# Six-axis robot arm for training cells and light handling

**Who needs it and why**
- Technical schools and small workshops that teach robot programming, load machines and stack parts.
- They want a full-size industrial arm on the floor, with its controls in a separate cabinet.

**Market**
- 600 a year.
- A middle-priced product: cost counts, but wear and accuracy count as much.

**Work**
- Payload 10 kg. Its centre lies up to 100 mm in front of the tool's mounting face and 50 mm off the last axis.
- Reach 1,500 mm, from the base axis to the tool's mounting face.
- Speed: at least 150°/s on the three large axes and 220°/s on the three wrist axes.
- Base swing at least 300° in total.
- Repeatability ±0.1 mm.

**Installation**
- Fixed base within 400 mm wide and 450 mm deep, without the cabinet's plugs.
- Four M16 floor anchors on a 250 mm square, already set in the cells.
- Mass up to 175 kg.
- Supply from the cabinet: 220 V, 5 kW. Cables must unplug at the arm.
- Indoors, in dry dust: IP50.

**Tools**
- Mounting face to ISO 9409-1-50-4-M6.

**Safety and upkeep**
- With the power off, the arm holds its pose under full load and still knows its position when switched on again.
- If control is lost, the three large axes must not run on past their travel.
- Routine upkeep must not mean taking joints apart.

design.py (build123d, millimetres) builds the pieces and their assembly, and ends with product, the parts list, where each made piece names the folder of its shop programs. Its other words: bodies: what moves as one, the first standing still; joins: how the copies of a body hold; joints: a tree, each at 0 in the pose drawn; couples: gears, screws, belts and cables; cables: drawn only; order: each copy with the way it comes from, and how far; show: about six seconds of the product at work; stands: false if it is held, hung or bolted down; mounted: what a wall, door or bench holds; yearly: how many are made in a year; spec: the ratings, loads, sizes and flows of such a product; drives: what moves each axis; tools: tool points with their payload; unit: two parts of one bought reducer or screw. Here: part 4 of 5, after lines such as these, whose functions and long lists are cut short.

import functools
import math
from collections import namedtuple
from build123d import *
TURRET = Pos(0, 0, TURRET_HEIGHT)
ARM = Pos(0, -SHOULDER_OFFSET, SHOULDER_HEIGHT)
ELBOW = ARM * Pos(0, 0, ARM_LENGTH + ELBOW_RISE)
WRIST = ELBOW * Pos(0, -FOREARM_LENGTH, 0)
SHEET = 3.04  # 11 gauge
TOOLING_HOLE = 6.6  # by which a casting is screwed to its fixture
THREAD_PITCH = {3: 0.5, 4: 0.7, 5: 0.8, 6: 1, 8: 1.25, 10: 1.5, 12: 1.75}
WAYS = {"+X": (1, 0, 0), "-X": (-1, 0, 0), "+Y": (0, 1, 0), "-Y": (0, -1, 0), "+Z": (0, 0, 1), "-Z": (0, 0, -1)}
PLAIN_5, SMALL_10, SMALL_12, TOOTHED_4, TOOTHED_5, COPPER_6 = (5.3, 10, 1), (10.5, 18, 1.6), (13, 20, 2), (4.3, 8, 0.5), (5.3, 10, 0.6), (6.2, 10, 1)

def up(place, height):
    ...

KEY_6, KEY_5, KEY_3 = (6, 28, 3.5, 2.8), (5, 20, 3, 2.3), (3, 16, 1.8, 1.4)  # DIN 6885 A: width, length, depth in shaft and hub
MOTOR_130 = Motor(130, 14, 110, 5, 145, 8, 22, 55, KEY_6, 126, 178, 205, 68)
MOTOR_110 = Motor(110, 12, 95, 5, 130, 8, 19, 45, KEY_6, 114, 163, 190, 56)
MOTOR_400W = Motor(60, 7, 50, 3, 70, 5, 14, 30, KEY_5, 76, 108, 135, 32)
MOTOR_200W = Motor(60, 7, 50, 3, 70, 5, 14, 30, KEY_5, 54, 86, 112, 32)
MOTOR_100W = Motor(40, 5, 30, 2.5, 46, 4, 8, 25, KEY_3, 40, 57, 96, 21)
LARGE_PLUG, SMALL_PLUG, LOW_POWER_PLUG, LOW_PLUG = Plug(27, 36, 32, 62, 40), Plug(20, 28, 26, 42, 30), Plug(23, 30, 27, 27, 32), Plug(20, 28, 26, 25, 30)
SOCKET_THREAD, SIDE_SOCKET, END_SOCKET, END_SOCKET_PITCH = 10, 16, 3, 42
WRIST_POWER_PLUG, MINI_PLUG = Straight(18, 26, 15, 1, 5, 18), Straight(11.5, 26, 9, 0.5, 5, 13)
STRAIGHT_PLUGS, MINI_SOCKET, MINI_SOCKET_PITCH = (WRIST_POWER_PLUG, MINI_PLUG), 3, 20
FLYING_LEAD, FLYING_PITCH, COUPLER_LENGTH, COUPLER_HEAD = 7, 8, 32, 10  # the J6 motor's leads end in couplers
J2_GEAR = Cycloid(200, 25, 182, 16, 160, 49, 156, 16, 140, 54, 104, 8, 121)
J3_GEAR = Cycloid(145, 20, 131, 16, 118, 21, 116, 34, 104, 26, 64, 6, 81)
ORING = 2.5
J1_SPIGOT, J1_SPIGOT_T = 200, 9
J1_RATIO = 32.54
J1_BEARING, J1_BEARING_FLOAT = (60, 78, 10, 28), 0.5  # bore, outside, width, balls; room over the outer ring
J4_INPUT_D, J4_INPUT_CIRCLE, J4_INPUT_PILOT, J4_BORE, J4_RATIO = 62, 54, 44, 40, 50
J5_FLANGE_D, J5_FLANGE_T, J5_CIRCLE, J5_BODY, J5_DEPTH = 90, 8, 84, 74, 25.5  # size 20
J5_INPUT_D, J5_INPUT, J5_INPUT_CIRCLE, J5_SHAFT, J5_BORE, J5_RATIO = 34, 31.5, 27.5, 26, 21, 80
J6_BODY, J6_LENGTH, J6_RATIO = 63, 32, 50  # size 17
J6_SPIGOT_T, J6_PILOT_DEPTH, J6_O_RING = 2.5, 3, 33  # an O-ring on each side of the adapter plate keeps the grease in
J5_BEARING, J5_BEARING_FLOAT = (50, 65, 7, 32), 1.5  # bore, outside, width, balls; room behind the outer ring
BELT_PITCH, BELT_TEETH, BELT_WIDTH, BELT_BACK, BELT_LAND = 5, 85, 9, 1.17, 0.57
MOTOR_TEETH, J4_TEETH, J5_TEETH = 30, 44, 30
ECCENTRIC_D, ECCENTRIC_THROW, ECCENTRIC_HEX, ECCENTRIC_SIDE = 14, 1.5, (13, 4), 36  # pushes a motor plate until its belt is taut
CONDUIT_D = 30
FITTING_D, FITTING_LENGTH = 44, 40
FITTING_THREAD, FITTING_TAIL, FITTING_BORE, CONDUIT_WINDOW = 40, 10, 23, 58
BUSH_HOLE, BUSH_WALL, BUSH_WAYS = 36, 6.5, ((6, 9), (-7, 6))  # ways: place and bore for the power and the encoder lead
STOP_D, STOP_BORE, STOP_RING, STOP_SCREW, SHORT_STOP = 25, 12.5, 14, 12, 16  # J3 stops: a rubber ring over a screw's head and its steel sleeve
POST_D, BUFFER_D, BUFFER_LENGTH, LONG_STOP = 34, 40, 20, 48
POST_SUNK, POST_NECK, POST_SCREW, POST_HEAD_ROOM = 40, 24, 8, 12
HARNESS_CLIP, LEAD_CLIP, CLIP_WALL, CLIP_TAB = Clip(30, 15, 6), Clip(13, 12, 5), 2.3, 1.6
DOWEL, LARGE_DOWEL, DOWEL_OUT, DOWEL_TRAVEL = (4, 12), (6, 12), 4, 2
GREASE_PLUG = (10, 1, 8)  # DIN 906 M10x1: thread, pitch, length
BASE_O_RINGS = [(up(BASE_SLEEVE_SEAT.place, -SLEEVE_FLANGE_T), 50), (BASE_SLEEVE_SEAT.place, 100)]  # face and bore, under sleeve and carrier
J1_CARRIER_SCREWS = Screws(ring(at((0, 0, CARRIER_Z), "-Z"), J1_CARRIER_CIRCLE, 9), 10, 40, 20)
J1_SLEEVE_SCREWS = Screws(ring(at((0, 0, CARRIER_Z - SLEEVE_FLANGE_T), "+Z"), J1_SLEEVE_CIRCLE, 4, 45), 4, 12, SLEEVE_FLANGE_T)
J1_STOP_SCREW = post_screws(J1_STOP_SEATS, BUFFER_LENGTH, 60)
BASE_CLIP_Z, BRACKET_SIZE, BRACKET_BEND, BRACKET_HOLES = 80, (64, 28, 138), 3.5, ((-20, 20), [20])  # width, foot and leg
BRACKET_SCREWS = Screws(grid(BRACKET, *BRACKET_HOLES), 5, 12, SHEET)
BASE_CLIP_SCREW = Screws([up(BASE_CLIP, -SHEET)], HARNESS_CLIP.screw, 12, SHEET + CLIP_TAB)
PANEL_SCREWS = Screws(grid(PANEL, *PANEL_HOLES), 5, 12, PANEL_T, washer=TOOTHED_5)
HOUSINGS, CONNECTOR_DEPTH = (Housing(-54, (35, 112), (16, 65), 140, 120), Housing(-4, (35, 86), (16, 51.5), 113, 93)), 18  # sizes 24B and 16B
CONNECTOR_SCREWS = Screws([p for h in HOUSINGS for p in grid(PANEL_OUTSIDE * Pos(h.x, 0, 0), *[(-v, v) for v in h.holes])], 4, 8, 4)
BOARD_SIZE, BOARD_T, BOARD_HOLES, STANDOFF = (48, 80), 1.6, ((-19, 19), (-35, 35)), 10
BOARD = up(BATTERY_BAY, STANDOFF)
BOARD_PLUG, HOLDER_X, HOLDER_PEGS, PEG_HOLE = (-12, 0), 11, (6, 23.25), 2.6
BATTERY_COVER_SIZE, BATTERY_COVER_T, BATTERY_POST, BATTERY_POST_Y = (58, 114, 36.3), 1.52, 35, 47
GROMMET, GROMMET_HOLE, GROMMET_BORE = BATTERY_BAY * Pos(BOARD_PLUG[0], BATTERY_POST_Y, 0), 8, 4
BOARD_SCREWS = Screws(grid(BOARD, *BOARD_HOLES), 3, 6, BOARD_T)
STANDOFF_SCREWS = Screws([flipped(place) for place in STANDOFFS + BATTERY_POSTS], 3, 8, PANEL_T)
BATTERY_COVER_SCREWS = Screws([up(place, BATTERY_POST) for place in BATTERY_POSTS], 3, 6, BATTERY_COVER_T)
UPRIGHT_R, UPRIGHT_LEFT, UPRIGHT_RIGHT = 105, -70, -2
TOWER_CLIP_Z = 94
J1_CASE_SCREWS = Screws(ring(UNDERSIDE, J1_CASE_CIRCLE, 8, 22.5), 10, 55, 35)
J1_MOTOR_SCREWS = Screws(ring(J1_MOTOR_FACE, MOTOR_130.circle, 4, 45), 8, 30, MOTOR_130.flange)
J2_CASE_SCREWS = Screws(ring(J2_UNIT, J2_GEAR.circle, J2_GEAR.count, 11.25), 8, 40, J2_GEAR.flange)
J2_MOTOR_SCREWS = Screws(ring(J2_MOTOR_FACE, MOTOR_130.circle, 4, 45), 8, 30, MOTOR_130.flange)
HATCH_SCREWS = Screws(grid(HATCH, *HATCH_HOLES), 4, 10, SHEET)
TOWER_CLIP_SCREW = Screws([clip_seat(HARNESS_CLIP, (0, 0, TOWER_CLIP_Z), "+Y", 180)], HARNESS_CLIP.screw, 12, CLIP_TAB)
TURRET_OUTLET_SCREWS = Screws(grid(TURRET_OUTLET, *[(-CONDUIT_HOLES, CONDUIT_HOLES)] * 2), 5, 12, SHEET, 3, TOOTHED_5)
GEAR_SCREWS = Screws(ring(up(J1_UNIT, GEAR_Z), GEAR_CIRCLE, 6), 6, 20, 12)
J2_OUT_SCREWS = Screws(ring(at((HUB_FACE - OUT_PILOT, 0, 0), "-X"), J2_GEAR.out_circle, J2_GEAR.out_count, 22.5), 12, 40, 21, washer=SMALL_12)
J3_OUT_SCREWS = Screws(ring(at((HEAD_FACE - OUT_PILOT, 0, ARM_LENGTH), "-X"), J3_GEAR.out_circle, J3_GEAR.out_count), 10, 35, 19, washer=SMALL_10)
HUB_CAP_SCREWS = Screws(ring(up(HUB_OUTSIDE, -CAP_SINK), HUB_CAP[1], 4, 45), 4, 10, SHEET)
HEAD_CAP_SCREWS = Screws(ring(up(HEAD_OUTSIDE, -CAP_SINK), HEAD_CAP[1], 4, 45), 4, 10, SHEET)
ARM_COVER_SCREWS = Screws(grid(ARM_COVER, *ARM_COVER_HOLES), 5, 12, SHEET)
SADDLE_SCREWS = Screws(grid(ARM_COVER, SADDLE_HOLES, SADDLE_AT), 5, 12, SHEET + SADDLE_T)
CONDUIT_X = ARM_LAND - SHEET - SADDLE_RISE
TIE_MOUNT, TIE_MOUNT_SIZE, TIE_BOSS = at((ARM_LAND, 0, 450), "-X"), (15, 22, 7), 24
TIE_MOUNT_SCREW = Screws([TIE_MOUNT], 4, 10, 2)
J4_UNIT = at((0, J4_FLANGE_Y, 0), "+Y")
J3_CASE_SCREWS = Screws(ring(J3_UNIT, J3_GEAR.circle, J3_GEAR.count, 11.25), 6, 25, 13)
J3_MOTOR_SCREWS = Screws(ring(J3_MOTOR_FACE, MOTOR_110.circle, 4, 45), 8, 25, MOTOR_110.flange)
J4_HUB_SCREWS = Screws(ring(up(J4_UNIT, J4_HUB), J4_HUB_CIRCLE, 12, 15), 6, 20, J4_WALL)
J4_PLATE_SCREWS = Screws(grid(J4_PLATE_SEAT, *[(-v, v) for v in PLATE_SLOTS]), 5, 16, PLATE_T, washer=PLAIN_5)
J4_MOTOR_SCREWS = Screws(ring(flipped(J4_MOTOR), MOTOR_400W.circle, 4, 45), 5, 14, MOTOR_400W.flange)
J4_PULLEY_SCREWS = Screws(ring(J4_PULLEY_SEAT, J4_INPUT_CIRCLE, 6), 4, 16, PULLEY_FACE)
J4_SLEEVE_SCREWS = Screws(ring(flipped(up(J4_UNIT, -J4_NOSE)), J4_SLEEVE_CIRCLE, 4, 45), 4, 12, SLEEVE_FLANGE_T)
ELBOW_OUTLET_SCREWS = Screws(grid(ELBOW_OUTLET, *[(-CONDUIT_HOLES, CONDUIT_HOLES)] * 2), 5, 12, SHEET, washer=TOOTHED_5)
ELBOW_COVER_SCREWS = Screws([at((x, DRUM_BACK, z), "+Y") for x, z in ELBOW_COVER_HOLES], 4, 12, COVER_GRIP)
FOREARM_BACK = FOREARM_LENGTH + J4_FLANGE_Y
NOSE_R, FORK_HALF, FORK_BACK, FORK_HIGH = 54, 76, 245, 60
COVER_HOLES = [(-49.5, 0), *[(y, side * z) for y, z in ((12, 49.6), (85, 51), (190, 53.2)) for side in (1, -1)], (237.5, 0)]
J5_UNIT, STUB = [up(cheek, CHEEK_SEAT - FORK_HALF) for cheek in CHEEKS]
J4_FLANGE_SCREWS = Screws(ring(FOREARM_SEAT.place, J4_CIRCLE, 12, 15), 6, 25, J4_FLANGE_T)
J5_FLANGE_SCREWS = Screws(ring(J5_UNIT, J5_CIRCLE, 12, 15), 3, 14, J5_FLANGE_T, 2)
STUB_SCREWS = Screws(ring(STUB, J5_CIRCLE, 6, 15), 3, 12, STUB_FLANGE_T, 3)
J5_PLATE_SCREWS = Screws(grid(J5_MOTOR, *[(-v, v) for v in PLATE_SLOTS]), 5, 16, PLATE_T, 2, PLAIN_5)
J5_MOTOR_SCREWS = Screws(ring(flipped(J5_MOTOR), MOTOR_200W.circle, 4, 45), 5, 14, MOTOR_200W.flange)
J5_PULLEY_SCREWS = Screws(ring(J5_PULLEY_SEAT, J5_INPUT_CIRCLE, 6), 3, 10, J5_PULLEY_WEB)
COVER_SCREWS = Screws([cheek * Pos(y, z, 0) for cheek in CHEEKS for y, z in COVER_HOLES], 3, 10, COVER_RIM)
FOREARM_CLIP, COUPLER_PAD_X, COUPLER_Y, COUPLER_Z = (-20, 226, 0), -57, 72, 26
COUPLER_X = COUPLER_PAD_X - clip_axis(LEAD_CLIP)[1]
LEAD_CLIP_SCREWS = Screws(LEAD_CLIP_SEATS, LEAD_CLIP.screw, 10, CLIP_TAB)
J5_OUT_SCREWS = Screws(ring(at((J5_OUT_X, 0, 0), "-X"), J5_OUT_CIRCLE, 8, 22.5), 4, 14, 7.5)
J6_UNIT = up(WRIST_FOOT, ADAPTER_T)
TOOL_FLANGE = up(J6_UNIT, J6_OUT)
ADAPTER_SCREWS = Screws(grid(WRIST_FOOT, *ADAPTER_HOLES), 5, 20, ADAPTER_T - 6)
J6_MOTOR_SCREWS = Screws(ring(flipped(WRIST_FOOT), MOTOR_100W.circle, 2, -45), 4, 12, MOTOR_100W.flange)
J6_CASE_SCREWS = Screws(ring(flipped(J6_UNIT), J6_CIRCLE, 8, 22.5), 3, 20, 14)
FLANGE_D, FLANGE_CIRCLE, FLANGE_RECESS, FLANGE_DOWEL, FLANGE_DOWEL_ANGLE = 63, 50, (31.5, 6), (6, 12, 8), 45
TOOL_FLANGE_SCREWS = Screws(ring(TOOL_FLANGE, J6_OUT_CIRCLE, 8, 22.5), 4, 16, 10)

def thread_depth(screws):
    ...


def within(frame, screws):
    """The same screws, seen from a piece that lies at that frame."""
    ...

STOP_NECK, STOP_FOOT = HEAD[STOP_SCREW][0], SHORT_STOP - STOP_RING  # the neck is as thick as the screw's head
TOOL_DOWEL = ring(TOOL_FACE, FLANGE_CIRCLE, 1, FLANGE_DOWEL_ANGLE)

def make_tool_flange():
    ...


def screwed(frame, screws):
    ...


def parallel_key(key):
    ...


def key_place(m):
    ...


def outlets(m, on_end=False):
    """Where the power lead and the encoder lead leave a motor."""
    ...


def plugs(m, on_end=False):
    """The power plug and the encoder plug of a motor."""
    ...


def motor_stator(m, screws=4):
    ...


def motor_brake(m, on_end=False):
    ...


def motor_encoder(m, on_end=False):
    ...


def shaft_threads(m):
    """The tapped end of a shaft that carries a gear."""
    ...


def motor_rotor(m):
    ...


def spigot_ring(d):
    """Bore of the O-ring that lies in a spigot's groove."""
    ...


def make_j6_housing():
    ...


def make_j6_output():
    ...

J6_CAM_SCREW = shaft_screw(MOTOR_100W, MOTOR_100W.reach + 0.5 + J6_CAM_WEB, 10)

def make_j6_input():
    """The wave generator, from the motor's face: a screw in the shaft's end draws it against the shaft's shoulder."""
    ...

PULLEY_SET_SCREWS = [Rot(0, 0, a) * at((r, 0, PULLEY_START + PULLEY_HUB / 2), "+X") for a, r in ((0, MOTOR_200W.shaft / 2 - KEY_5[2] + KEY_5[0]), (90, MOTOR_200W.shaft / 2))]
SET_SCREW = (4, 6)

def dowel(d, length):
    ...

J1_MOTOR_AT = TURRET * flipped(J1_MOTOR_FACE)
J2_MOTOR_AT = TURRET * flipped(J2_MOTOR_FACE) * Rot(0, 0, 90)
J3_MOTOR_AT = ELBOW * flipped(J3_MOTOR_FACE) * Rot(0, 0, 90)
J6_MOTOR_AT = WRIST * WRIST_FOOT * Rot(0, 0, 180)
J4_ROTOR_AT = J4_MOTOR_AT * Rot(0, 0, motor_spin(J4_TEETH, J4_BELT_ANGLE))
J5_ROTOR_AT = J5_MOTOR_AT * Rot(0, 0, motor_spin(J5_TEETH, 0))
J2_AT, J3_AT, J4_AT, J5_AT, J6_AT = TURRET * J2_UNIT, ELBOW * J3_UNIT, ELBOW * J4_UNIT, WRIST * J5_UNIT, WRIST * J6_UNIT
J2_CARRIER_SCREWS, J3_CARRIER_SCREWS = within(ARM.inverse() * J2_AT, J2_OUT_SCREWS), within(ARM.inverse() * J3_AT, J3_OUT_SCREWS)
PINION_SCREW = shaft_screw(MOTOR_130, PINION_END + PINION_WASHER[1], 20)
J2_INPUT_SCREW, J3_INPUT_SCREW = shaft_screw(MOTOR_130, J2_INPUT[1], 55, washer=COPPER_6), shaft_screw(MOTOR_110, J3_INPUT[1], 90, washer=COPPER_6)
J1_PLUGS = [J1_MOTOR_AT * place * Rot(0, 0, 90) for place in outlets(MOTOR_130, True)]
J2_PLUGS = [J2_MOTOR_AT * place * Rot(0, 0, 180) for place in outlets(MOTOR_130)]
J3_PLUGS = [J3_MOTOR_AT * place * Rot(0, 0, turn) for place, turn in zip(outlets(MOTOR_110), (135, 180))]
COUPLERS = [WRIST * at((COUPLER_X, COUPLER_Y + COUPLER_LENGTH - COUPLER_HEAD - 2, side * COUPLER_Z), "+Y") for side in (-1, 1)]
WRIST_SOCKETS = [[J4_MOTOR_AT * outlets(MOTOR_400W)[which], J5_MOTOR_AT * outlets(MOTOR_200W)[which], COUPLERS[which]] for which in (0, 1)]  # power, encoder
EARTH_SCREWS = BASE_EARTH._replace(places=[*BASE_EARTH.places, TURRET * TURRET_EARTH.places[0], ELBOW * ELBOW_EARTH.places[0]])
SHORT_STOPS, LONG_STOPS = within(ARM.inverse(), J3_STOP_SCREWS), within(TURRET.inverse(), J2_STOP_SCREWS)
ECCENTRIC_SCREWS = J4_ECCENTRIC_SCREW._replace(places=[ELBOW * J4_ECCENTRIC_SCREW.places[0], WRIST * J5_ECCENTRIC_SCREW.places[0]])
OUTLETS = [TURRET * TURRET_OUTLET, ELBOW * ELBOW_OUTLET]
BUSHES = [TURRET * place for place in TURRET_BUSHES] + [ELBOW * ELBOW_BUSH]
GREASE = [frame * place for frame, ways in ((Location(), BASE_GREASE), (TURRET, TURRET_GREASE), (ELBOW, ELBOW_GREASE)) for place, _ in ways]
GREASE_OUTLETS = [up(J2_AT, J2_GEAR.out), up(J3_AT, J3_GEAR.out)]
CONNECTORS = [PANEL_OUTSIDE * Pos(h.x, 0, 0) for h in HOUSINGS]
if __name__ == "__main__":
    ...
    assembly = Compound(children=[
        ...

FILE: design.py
        *screwed(WRIST, ADAPTER_SCREWS),  # Adapter screw
        J6_MOTOR_AT * motor_stator(MOTOR_100W, 2),  # J6 motor stator-1
        J6_MOTOR_AT * motor_rotor(MOTOR_100W),  # J6 motor rotor-1
        J6_MOTOR_AT * motor_brake(MOTOR_100W),  # J6 motor brake-1
        J6_MOTOR_AT * motor_encoder(MOTOR_100W),  # J6 motor encoder-1
        J6_MOTOR_AT * key_place(MOTOR_100W) * parallel_key(KEY_3),  # J6 key-1
        *screwed(WRIST, J6_MOTOR_SCREWS),  # J6 motor screw
        J6_AT * make_j6_housing(),  # J6 reducer housing-1
        J6_AT * make_j6_output(),  # J6 reducer output-1
        J6_MOTOR_AT * make_j6_input(),  # J6 reducer wave generator-1
        *screwed(J6_MOTOR_AT, J6_CAM_SCREW),  # J6 generator screw
        *screwed(WRIST, J6_CASE_SCREWS),  # J6 case screw
        WRIST * TOOL_FLANGE * make_tool_flange(),  # Tool flange-1
        *screwed(WRIST, TOOL_FLANGE_SCREWS),  # Tool flange screw
        WRIST * TOOL_FLANGE * up(TOOL_DOWEL[0], -FLANGE_DOWEL[2]) * dowel(*FLANGE_DOWEL[:2]),  # Tool dowel-1
    ])


# ================================================================ cables
def spot(place, x=0, y=0, z=0):
    return list((place * Pos(x, y, z)).position)


def way(place, axis=(0, 0, 1)):
    return list((place * Pos(*axis)).position - place.position)


def on(body, frame, *points):
    return [(body, Vector(spot(frame, *p))) for p in points]


def cable(d, finish, *legs, bend=5):
    """A cable from corner to corner of its legs, bent round each as widely as there is room, up to so many diameters."""
    corners = [corner for leg in legs for corner in leg]
    runs = [b - a for (_, a), (_, b) in zip(corners, corners[1:])]
    halves = [0, *[math.tan(math.radians(a.get_angle(b)) / 2) for a, b in zip(runs, runs[1:])], 0]
    room = [0.98 * run.length / max(a + b, 1e-6) for run, a, b in zip(runs, halves, halves[1:])]
    through = [(*corners[0], runs[0])]
    for k, (body, corner) in enumerate(corners[1:-1]):
        a, b, half = runs[k].normalized(), runs[k + 1].normalized(), halves[k + 1]
        r = min(room[k], room[k + 1], bend * d)
        if half < 0.01:
            through.append((body, corner, a))
        else:
            middle = corner + (b - a).normalized() * r * (math.hypot(1, half) - 1)
            through += [(body, corner - a * r * half, a), (body, middle, a + b), (body, corner + b * r * half, b)]
    through.append((*corners[-1], runs[-1]))
    kept = [t for t, before in zip(through, [None] + through) if not before or (t[1] - before[1]).length > d / 3 or t is through[-1]]
    return {"d": d, "finish": finish, "through": [[body, [round(v, 2) for v in p], [round(v, 4) for v in t.normalized()]] for body, p, t in kept]}


def through_j1(connector, pin, lane):
    """From a contact of a connector on the base, down in a slack loop, and up through both clips and the sleeve, in that lane; a bow under the sleeve gives the length that twisting takes."""
    (x0, y0, z0), (x, y), half = spot(CONNECTORS[connector], pin[0], -pin[1], -CONNECTOR_DEPTH), lane, HARNESS_CLIP.width / 2
    loop = [(x0, y0, z0), (x0, y0 - 38, z0), (x + (x0 - x) / 4, 72, LOOP_Z + y), (x, y, LOOP_Z + y)]
    bow = [(x, y, BOW_Z[0]), (x, y + BOW, sum(BOW_Z) / 2), (x, y, BOW_Z[1])]
    return on("base", Location(), *loop, (x, y, BASE_CLIP_Z - half), (x, y, BASE_CLIP_Z + half), *bow) + on("turret", TURRET, (x, y, TOWER_CLIP_Z - half), (x, y, TOWER_CLIP_Z + half))


def through_conduit(d, finish, from_base, lane, *legs, bend=5):
    """A lead that runs unbroken from the base through both glands and the conduit; its lane is given at the elbow's gland."""
    across, run = Vector(way(OUTLETS[1], (1, 0, 0))), []
    for body, p, t in CONDUIT["through"][::-1]:
        across = (across - Vector(t) * across.dot(Vector(t))).normalized()
        run.insert(0, (body, Vector(p) + across * lane[0] + across.cross(Vector(t)) * lane[1], t))
    top, mouth = from_base[-1][1], run[0][1]
    below = cable(d, finish, from_base, on("turret", Location(), (top.X, top.Y, mouth.Z), (UPRIGHT_LEFT + 20, mouth.Y, mouth.Z), tuple(mouth)))
    above = cable(d, finish, [run[-1][:2]], on("elbow", OUTLETS[1], (*lane, -GLAND_RUN)), *legs, bend=bend)
    return {**below, "through": below["through"] + [[body, [round(v, 2) for v in p], t] for body, p, t in run[1:-1]] + above["through"]}


def into_plug(body, place, plug, run):
    return on(body, place, (plug.outlet + run, 0, plug.rise), (plug.outlet, 0, plug.rise))


def through_bush(body, place, which, behind, ahead):
    """Straight through a bush's way for the power lead (0) or the encoder lead (1)."""
    return on(body, place, *[(BUSH_WAYS[which][0], 0, z) for z in (-behind, ahead)])


def into_socket(body, axis, which, run):
    """Into the power plug (0) or the encoder plug (1) of J4, J5 or J6."""
    length = STRAIGHT_PLUGS[which].length
    return on(body, WRIST_SOCKETS[which][axis - 4], (0, 0, length + run), (0, 0, length))


def into_lug(body, which, run):
    return on(body, EARTH_SCREWS.places[which], (-16 - run, 0, 2.4), (-16, 0, 2.4))


def through_j4(x, z, lane, run):
    """Through the sleeve, down the tube and through the forearm's clip in that lane, and straight on for the run."""
    clip = [(lane[0], y, lane[1]) for y in (40, LEAD_CLIP.width / 2, -LEAD_CLIP.width / 2, -LEAD_CLIP.width / 2 - run)]
    return on("elbow", ELBOW, (x, 8 + z, z), (x, -40, z)) + on("forearm", WRIST, (x, FOREARM_BACK - 40, z), (x, 340, z)) + on("forearm", WRIST * Pos(*FOREARM_CLIP), *clip)


def to_coupler(which):
    """Round the J5 motor to a coupler in the left cheek."""
    z = (2 * which - 1) * COUPLER_Z
    return on("forearm", WRIST, (-44, 186, z), (COUPLER_X, 160, z)) + into_socket("forearm", 6, which, 0)[1:]


def flying_lead(which, finish):
    """From the J6 motor along the axis of J5, then round it in a slack loop to its coupler."""
    side, x = 2 * which - 1, 3 - FORK_HALF
    loop = [(x, 0, side * FLYING_PITCH / 2), (x, -39, 5 * side), (x, -26, 36 * side), (x, 15, 36 * side), (COUPLER_X, 42, side * COUPLER_Z)]
    return cable(5, finish, on("wrist", J6_MOTOR_AT * outlets(MOTOR_100W)[which], (0, 0, 0), (0, 0, 4)), on("forearm", WRIST, *loop), on("forearm", COUPLERS[which], (0, 0, -COUPLER_LENGTH)), bend=3.1)


POWER, SIGNAL, EARTH = "black rubber", "#1c1c1c plastic", "#7fb020 plastic"
LOOP_Z, GLAND_RUN = 24, 28  # height of the loop in the base; straight behind the elbow's gland
BOW, BOW_Z = 18, (100, 196)  # of the harness between the clips of J1: how far to the rear, and its ends
# the corrugated conduit is drawn smooth
CONDUIT = cable(CONDUIT_D, "black plastic", on("turret", OUTLETS[0], (0, 0, SHEET + FITTING_LENGTH / 2), (0, 0, SHEET + FITTING_LENGTH + 5)), on("turret", TURRET, (-250, 10, 100)),
                on("arm", ARM, (-290, 0, -92), (CONDUIT_X, 0, 95), (CONDUIT_X, 0, 412), (-352, 8, 585), (-285, 14, 728)), on("elbow", OUTLETS[1], (0, 0, 95), (0, 0, SHEET + FITTING_LENGTH / 2)))
# Supply, all from the cabinet through the two connectors on the base:
#   motor phases, 220 V three-phase from the six servo drives, rated / peak, and the contacts that bear the peak at base and motor:
#     J1 and J2 10 / 30 A on 1.5 mm2, J3 6 / 18 A on 1 mm2: 40 A at the base; 30 A at J1, 35 A at J2 and J3
#     J4 2.8 / 8.4 A, J5 1.6 / 4.8 A and J6 1 / 3 A on 0.5 mm2: 16 A at the base, 14 A at the motors; peaks last under 3 s
#   earth, 2.5 mm2 to a stud in the casting of each of base, turret and elbow, and a core in each power lead to its motor's frame
#   brakes, 24 V from the cabinet's brake relays, a pair in each power lead: J1 to J3 0.8 A, J4 and J5 0.3 A, J6 0.25 A
#   encoders, 5 V 0.15 A each and an RS-485 pair from its drive, on the screened encoder leads
#   turn counters, 3.6 V 0.05 mA each from the battery board, a pair in each encoder lead
#   each drive watches its motor's current and trips on overload; the cabinet has the breaker
#   the stop buttons on cabinet and pendant take the drives' torque off in two channels, and drop the brake relays
# The harness is of torsion-rated robot cable, made up and tested with its motor plugs on and bare crimp contacts at the base's end. It is drawn in toward the base,
# by the tower's hand hole, and the contacts are then clicked into the connectors' inserts.
CABLES = [
    # J1 power and brake, J1 encoder
    cable(9, POWER, through_j1(0, (8, 44), (-5, -9)), through_bush("turret", BUSHES[1], 0, 77, 56), on("turret", TURRET, (126, 135, 205)), into_plug("turret", J1_PLUGS[0], LOW_POWER_PLUG, 62)),
    cable(6, SIGNAL, through_j1(1, (-8, 34), (-11, -3)), through_bush("turret", BUSHES[1], 1, 71, 42), on("turret", TURRET, (84, 110, 225)), into_plug("turret", J1_PLUGS[1], LOW_PLUG, 52)),
    # J2 power and brake, J2 encoder
    cable(9, POWER, through_j1(0, (8, 26), (5, -9)), on("turret", TURRET, (5, -9, 160)), through_bush("turret", BUSHES[0], 0, 30, 42), on("turret", TURRET, (70, -88, 262), (156, -88, 175)), into_plug("turret", J2_PLUGS[0], LARGE_PLUG, 42), bend=3.4),

    cable(6, SIGNAL, through_j1(1, (8, 34), (11, -2)), on("turret", TURRET, (11, -2, 160)), through_bush("turret", BUSHES[0], 1, 30, 44), on("turret", TURRET, (60, -80, 276), (190, -84, 185)), into_plug("turret", J2_PLUGS[1], SMALL_PLUG, 56)),
    CONDUIT,
    # J3 power and brake, J3 encoder
    through_conduit(9, POWER, through_j1(0, (8, 4), (6.5, 5.5)), (4, 5), on("elbow", ELBOW, (40, 60, -43)), through_bush("elbow", BUSHES[2], 0, 33, 40), on("elbow", ELBOW, (137, 62, -273)), into_plug("elbow", J3_PLUGS[0], LARGE_PLUG, 30)[1:], bend=3.4),
    through_conduit(6, SIGNAL, through_j1(1, (8, 14), (3, -1.5)), (8, -2), on("elbow", ELBOW, (40, 73, -41)), through_bush("elbow", BUSHES[2], 1, 35, 36), on("elbow", ELBOW, (200, 80, -200)), into_plug("elbow", J3_PLUGS[1], SMALL_PLUG, 50)),
    # J4 power and brake, J4 encoder
    through_conduit(6, POWER, through_j1(0, (8, -16), (1, 11.5)), (3, -7.5), into_socket("elbow", 4, 0, 30)),
    through_conduit(5, SIGNAL, through_j1(1, (8, -6), (-1, 6)), (1, -2), into_socket("elbow", 4, 1, 40)),
    # J5 power and brake, J5 encoder
    through_conduit(6, POWER, through_j1(0, (8, -30), (-5, 10.5)), (-3, -7.5), through_j4(6.5, 6.5, (3.4, 0), 5), into_socket("forearm", 5, 0, 5.5)),
    through_conduit(5, SIGNAL, through_j1(1, (-8, 14), (-3.5, -1.5)), (-4, 7), through_j4(6.5, -6.5, (-3.8, 0), 5), into_socket("forearm", 5, 1, 5.5)),
    # J6 power and brake, J6 encoder, and the motor's own leads
    through_conduit(5, POWER, through_j1(0, (-8, -8), (-6, 3)), (-8, 2), through_j4(-6.5, -6.5, (-0.8, -3.9), 10), to_coupler(0)),
    through_conduit(5, SIGNAL, through_j1(1, (-8, -6), (-9.5, 7)), (-8, -4), through_j4(-6.5, 6.5, (-0.8, 3.9), 10), to_coupler(1)),
    flying_lead(0, POWER),
    flying_lead(1, SIGNAL),
    # battery board to the encoder connector
    cable(GROMMET_BORE, "grey plastic", on("base", BOARD, (*BOARD_PLUG, BOARD_T + 6), (*BOARD_PLUG, 21)), on("base", GROMMET, (0, 0, STANDOFF + 21), (0, 0, -45)), on("base", CONNECTORS[1], (8, 28, -45), (8, 28, -CONNECTOR_DEPTH)), bend=3.1),
    # earth of base, turret and elbow, each from the power connector's earth terminal
    cable(3, EARTH, on("base", CONNECTORS[0], (-8, -46, -CONNECTOR_DEPTH), (-8, -46, -70)), into_lug("base", 0, 55)),
    cable(3, EARTH, through_j1(0, (8, -44), (12.5, 4)), on("turret", TURRET, (12.5, 4, 111), (12.5, 56, 108)), into_lug("turret", 1, 30), bend=3.1),
    through_conduit(3, EARTH, through_j1(0, (-8, -44), (-12.5, 4)), (-3, 1), into_lug("elbow", 2, 24)),
]

# ================================================================ parts list
BLUE, BLACK = "#1e2150 paint", "#141414 paint"
SCREWS = {
    "J1 sleeve screw": J1_SLEEVE_SCREWS, "Connector plate screw": PANEL_SCREWS, "Connector screw": CONNECTOR_SCREWS, "Standoff screw": STANDOFF_SCREWS, "Board screw": BOARD_SCREWS, "Earth screw": EARTH_SCREWS,
    "Short stop screw": SHORT_STOPS, "Long stop screw": LONG_STOPS, "Base stop screw": J1_STOP_SCREW, "Battery cover screw": BATTERY_COVER_SCREWS, "Tower cover screw": HATCH_SCREWS, "Tie mount screw": TIE_MOUNT_SCREW,
    "Bracket screw": BRACKET_SCREWS, "Base clip screw": BASE_CLIP_SCREW, "Tower clip screw": TOWER_CLIP_SCREW, "Lead clip screw": LEAD_CLIP_SCREWS, "Eccentric screw": ECCENTRIC_SCREWS, "J6 generator screw": J6_CAM_SCREW,
    "J1 carrier screw": J1_CARRIER_SCREWS, "J1 case screw": J1_CASE_SCREWS, "Centre gear screw": GEAR_SCREWS, "J1 motor screw": J1_MOTOR_SCREWS, "Pinion screw": PINION_SCREW,
    "J2 case screw": J2_CASE_SCREWS, "J2 input screw": J2_INPUT_SCREW, "J2 motor screw": J2_MOTOR_SCREWS, "Turret outlet screw": TURRET_OUTLET_SCREWS, "J2 carrier screw": J2_OUT_SCREWS,
    "Shoulder cap screw": HUB_CAP_SCREWS, "Head cap screw": HEAD_CAP_SCREWS, "Arm cover screw": ARM_COVER_SCREWS, "Saddle screw": SADDLE_SCREWS,
    "J3 carrier screw": J3_OUT_SCREWS, "J3 case screw": J3_CASE_SCREWS, "J3 input screw": J3_INPUT_SCREW, "J3 motor screw": J3_MOTOR_SCREWS, "Elbow outlet screw": ELBOW_OUTLET_SCREWS, "Elbow cover screw": ELBOW_COVER_SCREWS,
    "J4 hub screw": J4_HUB_SCREWS, "J4 flange screw": J4_FLANGE_SCREWS, "J4 sleeve screw": J4_SLEEVE_SCREWS, "J4 pulley screw": J4_PULLEY_SCREWS, "J4 motor screw": J4_MOTOR_SCREWS, "J4 plate screw": J4_PLATE_SCREWS,
    "J5 flange screw": J5_FLANGE_SCREWS, "J5 output screw": J5_OUT_SCREWS, "J5 pulley screw": J5_PULLEY_SCREWS, "J5 motor screw": J5_MOTOR_SCREWS, "J5 plate screw": J5_PLATE_SCREWS,
    "Stub axle screw": STUB_SCREWS, "Wrist cover screw": COVER_SCREWS, "Adapter screw": ADAPTER_SCREWS, "J6 motor screw": J6_MOTOR_SCREWS, "J6 case screw": J6_CASE_SCREWS, "Tool flange screw": TOOL_FLANGE_SCREWS,
}
WASHERS = {
    "Earth lock washer": EARTH_SCREWS, "Turret outlet lock washer": TURRET_OUTLET_SCREWS, "Elbow outlet lock washer": ELBOW_OUTLET_SCREWS, "J2 input sealing ring": J2_INPUT_SCREW, "J3 input sealing ring": J3_INPUT_SCREW,
    "J2 carrier washer": J2_OUT_SCREWS, "J3 carrier washer": J3_OUT_SCREWS, "J4 plate washer": J4_PLATE_SCREWS, "J5 plate washer": J5_PLATE_SCREWS, "Connector plate lock washer": PANEL_SCREWS,
}
WASHER_KINDS = {
    PLAIN_5: {"bought": "ISO7089 M5"},
    SMALL_10: {"bought": "hardened washer ISO7092 M10, 18 x 1.6, 300 HV", "material": "steel", "finish": "blackened steel", "grams": 2.1},
    SMALL_12: {"bought": "hardened washer ISO7092 M12, 20 x 2, 300 HV", "material": "steel", "finish": "blackened steel", "grams": 2.8},
    TOOTHED_4: {"bought": "toothed lock washer DIN6797 A M4", "material": "spring steel", "finish": "zinc steel", "grams": 0.1},
    TOOTHED_5: {"bought": "toothed lock washer DIN6797 A M5", "material": "spring steel", "finish": "zinc steel", "grams": 0.2},
    COPPER_6: {"bought": "copper sealing washer DIN7603 A 6 x 10 x 1", "material": "copper", "finish": "copper", "grams": 0.4},
}


def made(material, finish, *names):
    return {name: {"folder": name.lower().replace(" ", "_"), "material": material, "finish": finish} for name in names}


def bought(name, what, material, finish, grams, *threads):
    return {name: {"bought": what, "material": material, "finish": finish, "grams": grams, **({"threads": [t for some in threads for t in some]} if threads else {})}}


def thread(place, d, pitch, length, male=False):
    return [{"male": male, "d": d, "pitch": pitch, "from": spot(place), "to": spot(place, z=length)}]


def tapped(screws, frame=Location()):
    return [t for place in within(frame, screws).places for t in thread(place, screws.size, THREAD_PITCH[screws.size], -thread_depth(screws))]


def ball_bearing(name, size, kilonewtons, grams, kind="radial"):
    what = "thin section bearing {} x {} x {}, {}, {} kN".format(*size[:3], kind, kilonewtons)
    return {
        **bought(f"{name} outer ring", what, "bearing steel", "ground steel", 0.47 * grams),
        **bought(f"{name} inner ring", what, "bearing steel", "ground steel", 0.41 * grams),
        **bought(f"{name} balls", what, "steel balls in a brass cage", "brass", 0.12 * grams),
    }


def socket_thread(plug, place=Location()):
    return thread(place, plug.thread, plug.pitch, -plug.deep - 1)


def plug_thread(plug):
    return thread(Location(), plug.thread, plug.pitch, -plug.deep, True)


def outlet_thread(gear):
    return thread(Pos(0, 0, gear.out), *GREASE_PLUG[:2], -10)


def servo(axis, m, rating, brake, grams, on_end=False):
    what = f"AC servo motor, {m.frame} frame, 220 V, {rating}, 3000 rpm, with shaft seal, 24 V brake {brake} N m and 17-bit absolute encoder"
    ends = list(zip(outlets(m, on_end), plugs(m, on_end)))
    if m.frame > 100:
        sockets = [thread(place, plug.thread, 1.5, SOCKET_THREAD, True) for place, plug in ends]
    else:
        sockets = [] if m is MOTOR_100W else [socket_thread(plug, place) for place, plug in ends]
    on_brake = 0 if on_end else 1
    return {
        **bought(f"{axis} motor stator", what, "aluminium and electrical steel", BLACK, 0.52 * grams),
        **bought(f"{axis} motor rotor", what, "alloy steel", "bright steel", 0.24 * grams, *map(tapped, shaft_threads(m))),
        **bought(f"{axis} motor brake", what, "steel", BLACK, 0.19 * grams, *sockets[:on_brake]),
        **bought(f"{axis} motor encoder", what, "aluminium", BLACK, 0.05 * grams, *sockets[on_brake:]),
    }


# The reducers' teeth, discs and own seals are not drawn, nor the crossed rollers of the strain wave units
J1_REDUCER = f"cycloidal reducer, hollow, two-stage, {J1_RATIO} to 1, 490 N m, peak 1225 N m, angular contact main bearings for 1760 N m"
J2_REDUCER = f"cycloidal reducer, two-stage, {J2_GEAR.ratio} to 1, 600 N m, peak 1500 N m, angular contact main bearings for 2000 N m"
J3_REDUCER = f"cycloidal reducer, two-stage, {J3_GEAR.ratio} to 1, 245 N m, peak 612 N m, angular contact main bearings for 880 N m"
J4_REDUCER = f"strain wave reducer, hollow unit 40, {J4_RATIO} to 1, 137 N m, bore {J4_BORE}, with crossed roller bearing"
J5_REDUCER = f"strain wave reducer, hollow unit 20, flange {J5_FLANGE_D}, {J5_RATIO} to 1, 34 N m, peak 74 N m, bore {J5_BORE}, with crossed roller bearing"
J6_REDUCER = f"strain wave reducer, unit 17, {J6_RATIO} to 1, 16 N m, with crossed roller bearing"
BELT = f"timing belt HTD 5M, {BELT_WIDTH} wide, endless, {BELT_PITCH * BELT_TEETH} long, {BELT_TEETH} teeth"
PIECES = {
    **made("cast iron", BLUE, "Base"),
    **made("aluminium A356", BLUE, "Turret", "Lower arm", "Elbow housing", "Elbow cover", "Forearm", "Wrist cover", "Wrist body"),
    **made("aluminium 5052-H32", BLUE, "Arm cover", "Shoulder cap", "Head cap", "Conduit plate", "Tower cover"),
    **made("aluminium 6061-T6", "aluminium", "Adapter plate", "Motor plate", "J4 pulley", "J5 pulley", "J4 cable sleeve"),
    **made("case-hardening steel 16MnCr5", "steel", "Pinion"),
    **made("alloy steel 42CrMo4", "steel", "Centre gear"),
    **made("stainless steel 304", "stainless steel", "Flat zero plate", "Fork zero plate", "Hub zero plate", "Head zero plate", "Drum zero plate", "Flange zero plate", "Zero pointer"),
    **made("steel C45", "blackened steel", "J1 cable sleeve", "Pinion washer", "Short stop sleeve", "Long stop sleeve", "Base stop sleeve", "Stub axle", "Tool flange"),
    **made("steel DC01", "zinc steel", "Connector plate", "Battery cover", "Harness bracket"),
    **made("FR4", "green plastic", "Battery board"),
    **servo("J1", MOTOR_130, "2 kW, 6.4 N m", 12, 10500, True),
    **servo("J2", MOTOR_130, "2 kW, 6.4 N m", 12, 10500),
    **servo("J3", MOTOR_110, "1.2 kW, 4 N m", 8, 6500),
    **servo("J4", MOTOR_400W, "400 W, 1.27 N m", 1.5, 1700),
    **servo("J5", MOTOR_200W, "200 W, 0.64 N m", 1.5, 1300),
    **servo("J6", MOTOR_100W, "100 W, 0.32 N m", 0.35, 650),
    **bought("J1 reducer case", J1_REDUCER, "alloy steel", "bright steel", 8200),
    **bought("J1 reducer carrier", J1_REDUCER, "alloy steel", "steel", 6400, tapped(J1_CARRIER_SCREWS, TURRET)),
    **bought("J1 reducer input", J1_REDUCER, "alloy steel", "steel", 1000, tapped(GEAR_SCREWS)),
    **bought("J1 reducer bearing", J1_REDUCER, "bearing steel", "ground steel", 350),
    **bought("J2 reducer case", J2_REDUCER, "alloy steel", "bright steel", 4300),
    **bought("J2 reducer carrier", J2_REDUCER, "alloy steel", "steel", 5200, tapped(J2_CARRIER_SCREWS), outlet_thread(J2_GEAR)),
    **bought("J2 reducer input gear", J2_REDUCER, "case-hardened steel", "steel", 330),
    **bought("J2 reducer bearing", J2_REDUCER, "bearing steel", "ground steel", 280),
    **bought("J3 reducer case", J3_REDUCER, "alloy steel", "blackened steel", 1700),
    **bought("J3 reducer carrier", J3_REDUCER, "alloy steel", "steel", 2200, tapped(J3_CARRIER_SCREWS), outlet_thread(J3_GEAR)),
    **bought("J3 reducer input gear", J3_REDUCER, "case-hardened steel", "steel", 550),
    **bought("J3 reducer bearing", J3_REDUCER, "bearing steel", "ground steel", 200),
    **bought("J4 reducer housing", J4_REDUCER, "alloy steel", "bright steel", 3200, tapped(J4_SLEEVE_SCREWS, J4_UNIT)),
    **bought("J4 reducer hub", J4_REDUCER, "bearing steel", "bright steel", 1400, tapped(J4_HUB_SCREWS, J4_UNIT)),
    **bought("J4 reducer input", J4_REDUCER, "alloy steel", "bright steel", 800, tapped(J4_PULLEY_SCREWS, J4_UNIT)),
    **bought("J5 reducer housing", J5_REDUCER, "alloy steel", "grey steel", 940),
    **bought("J5 reducer output", J5_REDUCER, "bearing steel", "bright steel", 280, tapped(J5_OUT_SCREWS, J5_UNIT)),
    **bought("J5 reducer input", J5_REDUCER, "alloy steel", "bright steel", 120, tapped(J5_PULLEY_SCREWS, J5_UNIT)),
    **bought("J6 reducer housing", J6_REDUCER, "alloy steel", "bright steel", 420, tapped(J6_CASE_SCREWS, J6_UNIT)),
    **bought("J6 reducer output", J6_REDUCER, "bearing steel", "blackened steel", 240, tapped(TOOL_FLANGE_SCREWS, J6_UNIT)),
    **bought("J6 reducer wave generator", J6_REDUCER, "alloy steel", "bright steel", 80),
    **ball_bearing("J1 gear bearing", J1_BEARING, 11.4, 103),
    **ball_bearing("J5 bearing", J5_BEARING, 6.6, 52, "radial, 61810-2RS/C3, greased for life"),
    **bought("J1 lip seal", "rotary shaft seal 45 x 62 x 8, type A, nbr", "rubber NBR", "black rubber", 24),
    **bought("Input lip seal", "rotary shaft seal 35 x 52 x 7, type A, nbr", "rubber NBR", "black rubber", 18),
    **{f"{name} O-ring": {"bought": f"ORING {d:g}x{ORING}", "material": "rubber NBR"} for name, d in (("J1 case", spigot_ring(J1_SPIGOT)), ("J2 case", spigot_ring(J2_GEAR.spigot)), ("J3 case", spigot_ring(J3_GEAR.spigot)), ("J1 motor", MOTOR_130.pilot), ("J1 sleeve", BASE_O_RINGS[0][1]), ("J1 carrier", BASE_O_RINGS[1][1]), ("J6", J6_O_RING))},
    **{f"{axis} belt": {"bought": BELT, "material": "rubber", "finish": "black rubber", "grams": 13, "flexible": True} for axis in ("J4", "J5")},
    **bought("Motor pulley", f"timing pulley HTD 5M, {MOTOR_TEETH} teeth, 9 mm belt, bore 14, keyway", "aluminium 6061", "aluminium", 65, *[thread(place, SET_SCREW[0], 0.7, 7.3) for place in PULLEY_SET_SCREWS]),
    "Pulley set screw": {"bought": "ISO4026 M{}x{}".format(*SET_SCREW)},
    **bought("Gear key", "parallel key DIN6885 A 6 x 6 x 28, steel C45", "steel C45", "bright steel", 7.5),
    **bought("Pulley key", "parallel key DIN6885 A 5 x 5 x 20, steel C45", "steel C45", "bright steel", 3.7),
    **bought("J6 key", "parallel key DIN6885 A 3 x 3 x 16, steel C45", "steel C45", "bright steel", 1.1),
    "Adapter dowel": {"bought": "ISO2338 {}x{}".format(*DOWEL)},
    "Output dowel": {"bought": "ISO2338 {}x{}".format(*DOWEL)},
    **bought("Diamond dowel", "diamond locating dowel pin {} x {}, straight, press end r6, locating end f7".format(*DOWEL), "alloy steel", "bright steel", 1),
    "Carrier dowel": {"bought": "ISO2338 {}x{}".format(*LARGE_DOWEL)},
    "Tool dowel": {"bought": "ISO2338 {}x{}".format(*FLANGE_DOWEL), "finish": "blackened steel"},
    **bought("Stop ring", f"rubber tube {STOP_D} x {STOP_NECK}, 90 Shore A, cut to {STOP_RING}", "rubber NBR", "black rubber", 5),
    **bought("Stop buffer", f"polyurethane rubber tube {BUFFER_D} x {POST_NECK}, 90 Shore A, cut to {BUFFER_LENGTH}", "polyurethane rubber", "#8a7340 plastic", 20),
    **bought("Belt eccentric", f"eccentric stop, {ECCENTRIC_D} round, hexagon {ECCENTRIC_HEX[0]}, hole {PLAIN_5[0]}, {ECCENTRIC_THROW} off centre", "steel", "blackened steel", 12),
    **bought("Harness clip", f"rubber-lined cable clip, P shape, for a bundle of {HARNESS_CLIP.d} mm, {HARNESS_CLIP.width} wide", "zinc steel", "zinc steel", 16),
    **bought("Lead clip", f"rubber-lined cable clip, P shape, for a bundle of {LEAD_CLIP.d} mm, {LEAD_CLIP.width} wide", "zinc steel", "zinc steel", 7),
    "Clip nut": {"bought": f"ISO4032 M{HARNESS_CLIP.screw}"},
    **bought("Tie mount", "screw-on saddle for cable ties, {} x {} x {}".format(*TIE_MOUNT_SIZE), "PA6", "black plastic", 1.2),
    **bought("Battery grommet", f"rubber grommet for an {GROMMET_HOLE} mm hole, bore {GROMMET_BORE}", "rubber", "black rubber", 0.5),
    **bought("Hole plug", f"rubber blanking plug for a {TOOLING_HOLE} mm hole", "rubber", "black rubber", 0.5),
    **bought("Grease plug", "taper screw plug DIN906 M10x1, hexagon socket 5", "mild steel S235", "blackened steel", 4, thread(Pos(0, 0, -1), *GREASE_PLUG[:2], -GREASE_PLUG[2], True)),
    **bought("Cable bush", f"split rubber grommet for a {BUSH_HOLE} mm hole, for two cables, 9 and 6", "rubber", "black rubber", 10),
    **bought("Large plug", "circular right-angle plug, keyed, 6 poles, 500 V, 35 A", "aluminium", BLACK, 110, thread(Location(), LARGE_PLUG.thread, 1.5, SOCKET_THREAD + 1)),
    **bought("Small plug", "circular right-angle plug, keyed, 8 poles, 500 V, 30 A", "aluminium", BLACK, 60, thread(Location(), SMALL_PLUG.thread, 1.5, SOCKET_THREAD + 1)),
    **bought("Low plug", "circular right-angle plug, low, keyed, 8 poles, 500 V, 30 A", "aluminium", BLACK, 50, thread(Location(), LOW_PLUG.thread, 1.5, SOCKET_THREAD + 1)),
    **bought("Low power plug", "circular right-angle plug, low, keyed, 6 poles, 630 V, 30 A", "aluminium", BLACK, 60, thread(Location(), LOW_POWER_PLUG.thread, 1.5, SOCKET_THREAD + 1)),
    **bought("Wrist power plug", "circular power plug, keyed, screw-locked, 6 poles, 630 V, 14 A", "brass", "nickel", 28, plug_thread(WRIST_POWER_PLUG)),
    **bought("Miniature plug", "miniature circular plug, keyed, screw-locked, 7 poles, 250 V, 5 A", "brass", "nickel", 12, plug_thread(MINI_PLUG)),
    **bought("Power coupler", "circular power cable socket, keyed, screw-locked, 6 poles, 630 V, 14 A", "brass", "nickel", 24, socket_thread(WRIST_POWER_PLUG)),
    **bought("Encoder coupler", "miniature circular cable socket, keyed, screw-locked, 7 poles, 250 V, 5 A", "brass", "nickel", 16, socket_thread(MINI_PLUG)),
    **bought("Conduit gland", "conduit gland M40x1.5 for 30 mm corrugated conduit, with a strain-relief sleeve that clamps the leads", "PA6", "black plastic", 55, thread(Location(), FITTING_THREAD, 1.5, -FITTING_TAIL, True)),
    **bought("Conduit lock nut", "hex lock nut M40x1.5, 46 across flats, 5 high", "brass", "nickel", 24, thread(Location(), FITTING_THREAD, 1.5, 5)),
    **bought("Conduit saddle", f"pipe saddle for {CONDUIT_D} mm conduit, two holes M5, zinc steel", "zinc steel", "zinc steel", 17),
    **bought("Power connector", "heavy-duty panel connector, size 24B, modular, keyed, 500 V, 12 poles of 40 A, 24 poles of 16 A and earth", "aluminium", "grey paint", 330),
    **bought("Encoder connector", "heavy-duty panel connector, size 16B, keyed, 40 poles, 250 V, 10 A", "aluminium", "grey paint", 210),
    **bought("Standoff", "hexagon standoff M3 x 10, female-female, 5.5 across flats, brass", "brass", "brass", 1.76, thread(Location(), 3, 0.5, STANDOFF)),
    **bought("Cover post", f"hexagon standoff M3 x {BATTERY_POST}, female-female, 5.5 across flats, brass", "brass", "brass", 6.2, thread(Location(), 3, 0.5, BATTERY_POST)),
    **{name: WASHER_KINDS[s.washer] for name, s in WASHERS.items()},
    **bought("Earth lug", "ring terminal M4, 2.5 mm2, bare", "copper", "tin", 1),
    **{name: {"bought": f"ISO4762 M{s.size}x{s.length}", "finish": "blackened steel"} for name, s in SCREWS.items()},
}


def copies(*names):
    """Every copy of each screw, washer and reducer bearing; the first of any other piece, unless it has its number."""
    out = []
    for name in names:
        pattern = SCREWS.get(name) or WASHERS.get(name)
        count = len(pattern.places) if pattern else 2 if name.endswith("reducer bearing") else 1
        out += [name] if name.rpartition("-")[2].isdigit() else [f"{name}-{k + 1}" for k in range(count)]
    return out


def numbered(numbers, *names):
    return [f"{name}-{k}" for name in names for k in numbers]


def case_of(axis):
    return [f"{axis} motor {part}" for part in ("stator", "brake", "encoder")]


def hinge(name, parent, moves, place, axis, travel=None):
    return {"name": name, "type": "hinge", "on": parent, "moves": moves, "at": spot(place), "axis": list(WAYS[axis]), **({"range": travel} if travel else {})}


def drive(axis, rated, peak, speed):
    return {"joint": axis, "by": copies(f"{axis} motor stator", f"{axis} motor rotor"), "rated": rated, "peak": peak, "speed": speed, "brake": True}


def put(direction, travel, *names):
    return {"put": [c for name in names for c in ([name] if name[0] == "@" else copies(name))], "from": list(WAYS[direction]) if direction in list(WAYS) else direction, "travel": travel}


def first(*names):
    return {"put": copies(*names)}


def laid(how, name):
    """O-rings are stretched on; a belt is endless, and hangs on its motor's pulley when that goes in"""
    return {"put": copies(name), "in_place": how}


def group(name, *steps):
    return {"group": name, "steps": list(steps)}


def keyed_motor(axis, rotor, key):
    return first(*case_of(axis), f"{axis} motor rotor"), put(way(rotor, (1, 0, 0)), 10, key)


def belt_motor(axis, k, rotor, direction):
    back = {"+": "-", "-": "+"}[direction[0]] + direction[1]
    return group(f"{axis} motor", *keyed_motor(axis, rotor, f"Pulley key-{k}"), put(direction, 40, f"Motor plate-{k}"), put(back, 20, f"{axis} motor screw"), put(direction, 30, f"Motor pulley-{k}"),
                 *[put(way(rotor * place), 12, f"Pulley set screw-{2 * k - 1 + n}") for n, place in enumerate(PULLEY_SET_SCREWS)], laid("wound", f"{axis} belt"))


def tensioned(axis, k, direction, travel):
    """The motor plate's screws go in with their washers on; the eccentric then pushes the belt taut, and all are tightened."""
    steps = []
    for n in range(1, 5):
        steps += [group(f"{axis} plate screw {n}", first(f"{axis} plate washer-{n}"), put(direction, 20, f"{axis} plate screw-{n}")), put(direction, travel, f"@{axis} plate screw {n}")]
    return *steps, put(direction, travel, f"Belt eccentric-{k}"), put(direction, travel + 10, f"Eccentric screw-{k}")


def clipped_coupler(name, k):
    return group(name, first(name), put("-Y", 20, f"Lead clip-{k}")), put("-X", 30, f"@{name}"), put("-X", 30, f"Lead clip screw-{k}")


def conduit_outlet(k):
    return group(f"outlet {k}", first(f"Conduit plate-{k}"), put("-X", 15, f"Conduit gland-{k}"), put("+X", 12, f"Conduit lock nut-{k}")), put("-X", 15, f"@outlet {k}")


def end_stops(direction, kind, numbers, *rubber):
    return put(direction, 45, *numbered(numbers, f"{kind} stop sleeve")), put(direction, 95, *numbered(numbers, f"{kind} stop screw")), put(direction, 25, *rubber)


def earthed(direction, travel, k):
    return [put(direction, travel, f"{name}-{k}") for name in EARTH_PARTS]


EARTH_PARTS = ("Earth lug", "Earth lock washer", "Earth screw")
ORDER = [
    first("Base"), put("+Z", 20, "J1 sleeve O-ring", "J1 carrier O-ring"), put("+Z", 20, "J1 cable sleeve"), put("+Z", 15, "J1 sleeve screw"), *end_stops("+Z", "Base", [1], "Stop buffer-1"), put("+Z", 10, "Flat zero plate-1"),
    group("turret",
          first("Turret"), put("-Z", 80, "J1 lip seal"),
          group("J1 reducer", first("J1 reducer case", "J1 reducer carrier", "J1 reducer input", "J1 reducer bearing"), laid("opened", "J1 case O-ring"), put("-Z", 12, "Carrier dowel-1"), put("+Z", 40, "Centre gear"), put("+Z", 25, "Centre gear screw"),
                put("+Z", 15, "J1 gear bearing inner ring", "J1 gear bearing outer ring", "J1 gear bearing balls")),
          put("-Z", 110, "@J1 reducer"), put("-Z", 70, "J1 case screw")),
    put("+Z", 140, "@turret"), put("-Z", 45, "J1 carrier screw"), *earthed("-Z", 20, 1), put("-Z", 20, "Harness bracket"), put("-Z", 20, "Bracket screw"),
    put("+Y", 20, "Harness clip-1"), put("+Y", 20, "Base clip screw"), put("-Y", 12, "Clip nut"), put("+Y", 105, "Harness clip-2"), put("+Y", 110, "Tower clip screw"),
    group("J1 motor", *keyed_motor("J1", J1_MOTOR_AT, "Gear key-1"), put("-Z", 55, "Pinion"), put("-Z", 10, "Pinion washer"), put("-Z", 20, "Pinion screw"), put("-Z", 70, "J1 motor O-ring")),
    put("+Z", 80, "@J1 motor"), put("+Z", 35, "J1 motor screw"),
    group("J2 reducer", first("J2 reducer case", "J2 reducer carrier", "J2 reducer bearing"), laid("opened", "J2 case O-ring"), put("-X", 12, "Carrier dowel-2")),
    put("-X", 30, "@J2 reducer"), put("-X", 45, "J2 case screw"), put("+X", 20, "Input lip seal-1"),
    group("J2 motor", *keyed_motor("J2", J2_MOTOR_AT, "Gear key-2"), put("-X", 55, "J2 reducer input gear"), put("-X", 10, "J2 input sealing ring"), put("-X", 60, "J2 input screw")),
    put("+X", 115, "@J2 motor"), put("+X", 35, "J2 motor screw"), *end_stops("-X", "Long", [1, 2], "Stop buffer-2", "Stop buffer-3"),
    *earthed("-X", 100, 2), *conduit_outlet(1), put("-X", 10, "Turret outlet lock washer"), put("-X", 15, "Turret outlet screw"),
    group("lower arm", first("Lower arm"), *end_stops("+X", "Short", [1, 2], "Stop ring-1", "Stop ring-2"), put("-Y", 10, "Hub zero plate")),
    put("-X", 40, "@lower arm"), put("-X", 70, "J2 carrier washer"), put("-X", 70, "J2 carrier screw"),

    group("elbow",
          first("Elbow housing"), put("-Y", 45, *numbered([1, 2, 3, 4], "Hole plug")), *earthed("+Y", 175, 3),
          group("J3 reducer", first("J3 reducer case", "J3 reducer carrier", "J3 reducer bearing"), laid("opened", "J3 case O-ring"), put("-X", 12, "Carrier dowel-3")),
          put("-X", 60, "@J3 reducer"), put("-X", 35, "J3 case screw"), put("+X", 20, "Input lip seal-2"),
          group("J3 motor", *keyed_motor("J3", J3_MOTOR_AT, "Gear key-3"), put("-X", 45, "J3 reducer input gear"), put("-X", 10, "J3 input sealing ring"), put("-X", 95, "J3 input screw")),
          put("+X", 140, "@J3 motor"), put("+X", 30, "J3 motor screw"), *conduit_outlet(2), put("-X", 10, "Elbow outlet lock washer"), put("-X", 15, "Elbow outlet screw")),
    put("+X", 40, "@elbow"), put("-X", 60, "J3 carrier washer"), put("-X", 60, "J3 carrier screw"),
    group("forearm",
          first("Forearm"), group("wrist body", first("Wrist body"), put("+X", 12, "Diamond dowel-1")), put("-Y", 110, "@wrist body"),
          put("+X", 50, "J5 reducer housing", "J5 reducer output", "J5 reducer input"), put("+X", 35, "J5 flange screw"), put("-X", 115, "J5 output screw"),
          group("stub axle", first("Stub axle"), put("+X", 10, "J5 bearing inner ring", "J5 bearing outer ring", "J5 bearing balls")), put("-X", 50, "@stub axle"), put("-X", 35, "Stub axle screw"),
          group("J6 drive",
                first("Adapter plate"), put("+Z", 10, "Adapter dowel-1", "Adapter dowel-2"), put("+Z", 10, "J6 O-ring-1"), group("J6 motor", *keyed_motor("J6", J6_MOTOR_AT, "J6 key")), put("+Z", 30, "@J6 motor"), put("+Z", 15, "J6 motor screw"),
                put("-Z", 30, "J6 reducer wave generator"), put("-Z", 20, "J6 generator screw"), put("-Z", 25, "J6 O-ring-2"), put("-Z", 25, "J6 reducer housing", "J6 reducer output"), put("+Z", 120, "J6 case screw"),
                group("tool flange", first("Tool flange"), put("+Z", 12, "Diamond dowel-2"), put("-Z", 12, "Tool dowel")), put("-Z", 10, "@tool flange"), put("-Z", 20, "Tool flange screw")),
          put("-Z", 105, "@J6 drive"), put("-Z", 35, "Adapter screw"), {"put": ["Lead clip-1"], "path": [[0, -8, 0], [-70, 0, 0]]}, put("-X", 75, "Lead clip screw-1"),
          *clipped_coupler("Power coupler", 2), *clipped_coupler("Encoder coupler", 3), {"put": numbered([3], "Wrist power plug", "Miniature plug"), "path": [[0, 8, 0], [-30, 0, 0]]},
          put("+X", 15, "J5 pulley"), put("+X", 12, "J5 pulley screw"), belt_motor("J5", 2, J5_ROTOR_AT, "+X"), put("+X", 130, "@J5 motor"), *tensioned("J5", 2, "+X", 25),
          {"put": numbered([2], "Wrist power plug", "Miniature plug"), "path": [[0, 8, 0], [-90, 0, 0]]},
          group("J4 reducer", first("J4 reducer housing", "J4 reducer hub", "J4 reducer input"), put("-Y", 12, "Output dowel-1"), put("-Y", 110, "J4 cable sleeve"), put("-Y", 15, "J4 sleeve screw")),
          put("+Y", 30, "@J4 reducer"), put("+Y", 30, "J4 flange screw")),
    put("-Y", 85, "@forearm"), put("+Y", 190, "J4 hub screw"), put("+Y", 165, "J4 pulley"), put("+Y", 170, "J4 pulley screw"),
    belt_motor("J4", 1, J4_ROTOR_AT, "-Y"), put("+Y", 170, "@J4 motor"), *tensioned("J4", 1, "+Y", 155),
    {"put": numbered([1], "Wrist power plug", "Miniature plug"), "path": [[-8, 0, 0], [0, 50, 0]]},
    *[put(way(place), 12, f"Cable bush-{k + 1}") for k, place in enumerate(BUSHES)],
    *[put(way(place), 14, f"Large plug-{k + 1}") for k, place in enumerate((J2_PLUGS[0], J3_PLUGS[0]))],
    *[put(way(place), 14, f"Small plug-{k + 1}") for k, place in enumerate((J2_PLUGS[1], J3_PLUGS[1]))],
    put("+Z", 14, "Low power plug", "Low plug"), put("+Y", 10, "Tower cover"), put("+Y", 15, "Tower cover screw"),
    group("connector plate",
          first("Connector plate"), put("+Y", 25, "Power connector", "Encoder connector"), put("+Y", 12, "Connector screw"), put("+Y", 12, "Battery grommet"),
          put("+Y", 10, *numbered([1, 2, 3, 4], "Standoff"), "Cover post-1", "Cover post-2"), put("-Y", 10, "Standoff screw"), put("+Y", 30, "Battery board"), put("+Y", 10, "Board screw")),
    put("+Y", 40, "@connector plate"), put("+Y", 10, "Connector plate lock washer"), put("+Y", 15, "Connector plate screw"), put("+Y", 40, "Battery cover"), put("+Y", 10, "Battery cover screw"),
    *[put(way(place), 14 if k < len(GREASE) else 75, f"Grease plug-{k + 1}") for k, place in enumerate(GREASE + GREASE_OUTLETS)], put("-X", 10, "Tie mount"), put("-X", 15, "Tie mount screw"),
    put("-X", 10, "Arm cover"), put("-X", 15, "Arm cover screw"), put("-X", 10, "Conduit saddle-1", "Conduit saddle-2"), put("-X", 20, "Saddle screw"),
    put("-X", 45, "Shoulder cap", "Head cap"), put("-X", 45, "Shoulder cap screw", "Head cap screw"),
    put("-Y", 10, "Fork zero plate", "Flat zero plate-2", "Zero pointer-2"), put("+Y", 10, "Zero pointer-1", "Head zero plate-1", "Head zero plate-2", "Flange zero plate"), put("+X", 10, "Drum zero plate-1", "Drum zero plate-2"),
    put("+Y", 25, "Elbow cover"), put("+Y", 35, "Elbow cover screw"),
    put("+X", 30, "Wrist cover-1"), put("+X", 20, *copies("Wrist cover screw")[: len(COVER_HOLES)]), put("-X", 30, "Wrist cover-2"), put("-X", 20, *copies("Wrist cover screw")[len(COVER_HOLES) :]),
]

product = {
    "name": "Six-axis industrial robot arm, 10 kg, 1500 mm",
    "yearly": 600,
    "pieces": PIECES,
    "bodies": {
        "base": copies("Base"),
        "turret": copies("Turret", "J1 reducer case", "J1 reducer bearing", "J1 case O-ring", "J1 case screw", "J1 gear bearing outer ring", "J1 gear bearing balls", "J1 lip seal", *case_of("J1"), "J1 motor O-ring", "J1 motor screw",
                         "J2 reducer case", "J2 reducer bearing", "J2 case O-ring", "J2 case screw", "Input lip seal-1", *case_of("J2"), "J2 motor screw", "Long stop sleeve-1", "Long stop sleeve-2", "Long stop screw", "Stop buffer-2", "Stop buffer-3",
                         "Large plug-1", "Small plug-1", "Low power plug", "Low plug", "Cable bush-1", "Cable bush-2", *numbered([2, 3], "Grease plug"), *numbered([1, 2], "Zero pointer"),
                         "Harness clip-2", "Tower clip screw", "Tower cover", "Tower cover screw",
                         "Conduit plate-1", "Conduit gland-1", "Conduit lock nut-1", "Turret outlet lock washer", "Turret outlet screw", *numbered([2], *EARTH_PARTS)),
        "centre gear": copies("Centre gear", "Centre gear screw", "J1 reducer input", "J1 gear bearing inner ring"),
        "J1 rotor": copies("J1 motor rotor", "Gear key-1", "Pinion", "Pinion washer", "Pinion screw"),
        "J2 rotor": copies("J2 motor rotor", "Gear key-2", "J2 reducer input gear", "J2 input sealing ring", "J2 input screw"),
        "arm": copies("Lower arm", "J2 reducer carrier", "J2 carrier screw", "Shoulder cap", "Shoulder cap screw", "Head cap", "Head cap screw", "Arm cover", "Arm cover screw", "Conduit saddle-1", "Conduit saddle-2", "Saddle screw",
                      "Hub zero plate", *numbered([1, 2], "Short stop sleeve", "Short stop screw", "Stop ring"), "J3 reducer carrier", "J3 carrier screw", "J2 carrier washer", "J3 carrier washer",
                      "Head zero plate-1", "Tie mount", "Tie mount screw", *numbered([2, 3], "Carrier dowel"), *numbered([5, 6], "Grease plug")),
        "elbow": copies("Elbow housing", "J3 reducer case", "J3 reducer bearing", "J3 case O-ring", "J3 case screw", "Input lip seal-2", *case_of("J3"), "J3 motor screw", "Large plug-2", "Small plug-2", "Cable bush-3",
                        "Grease plug-4", "Head zero plate-2", "Drum zero plate-1", "Conduit plate-2", "Conduit gland-2", "Conduit lock nut-2", "Elbow outlet screw", "J4 reducer hub", "J4 hub screw",
                        *case_of("J4"), "J4 motor screw", "Motor plate-1", "J4 plate screw", "J4 belt", "Elbow cover", "Elbow cover screw",
                        "J4 plate washer", "Elbow outlet lock washer", *numbered([1], "Wrist power plug", "Miniature plug", "Belt eccentric", "Eccentric screw"), *numbered([1, 2, 3, 4], "Hole plug"), *numbered([3], *EARTH_PARTS)),
        "J3 rotor": copies("J3 motor rotor", "Gear key-3", "J3 reducer input gear", "J3 input sealing ring", "J3 input screw"),
        "J4 input": copies("J4 reducer input", "J4 pulley", "J4 pulley screw"),
        "J4 rotor": copies("J4 motor rotor", "Pulley key-1", "Motor pulley-1", "Pulley set screw-1", "Pulley set screw-2"),
        "forearm": copies("Forearm", "J4 reducer housing", "J4 flange screw", "J4 cable sleeve", "J4 sleeve screw", "J5 reducer housing", "J5 flange screw", *case_of("J5"), "J5 motor screw", "Motor plate-2", "J5 plate screw",
                          "J5 belt", "Stub axle", "Stub axle screw", "J5 bearing inner ring", "Wrist cover-1", "Wrist cover-2", "Wrist cover screw", "Fork zero plate", "J5 plate washer", *numbered([2, 3], "Wrist power plug", "Miniature plug"),
                          "Power coupler", "Encoder coupler", *numbered([1, 2, 3], "Lead clip"), "Lead clip screw", "Belt eccentric-2", "Eccentric screw-2", "Drum zero plate-2", "Output dowel-1"),
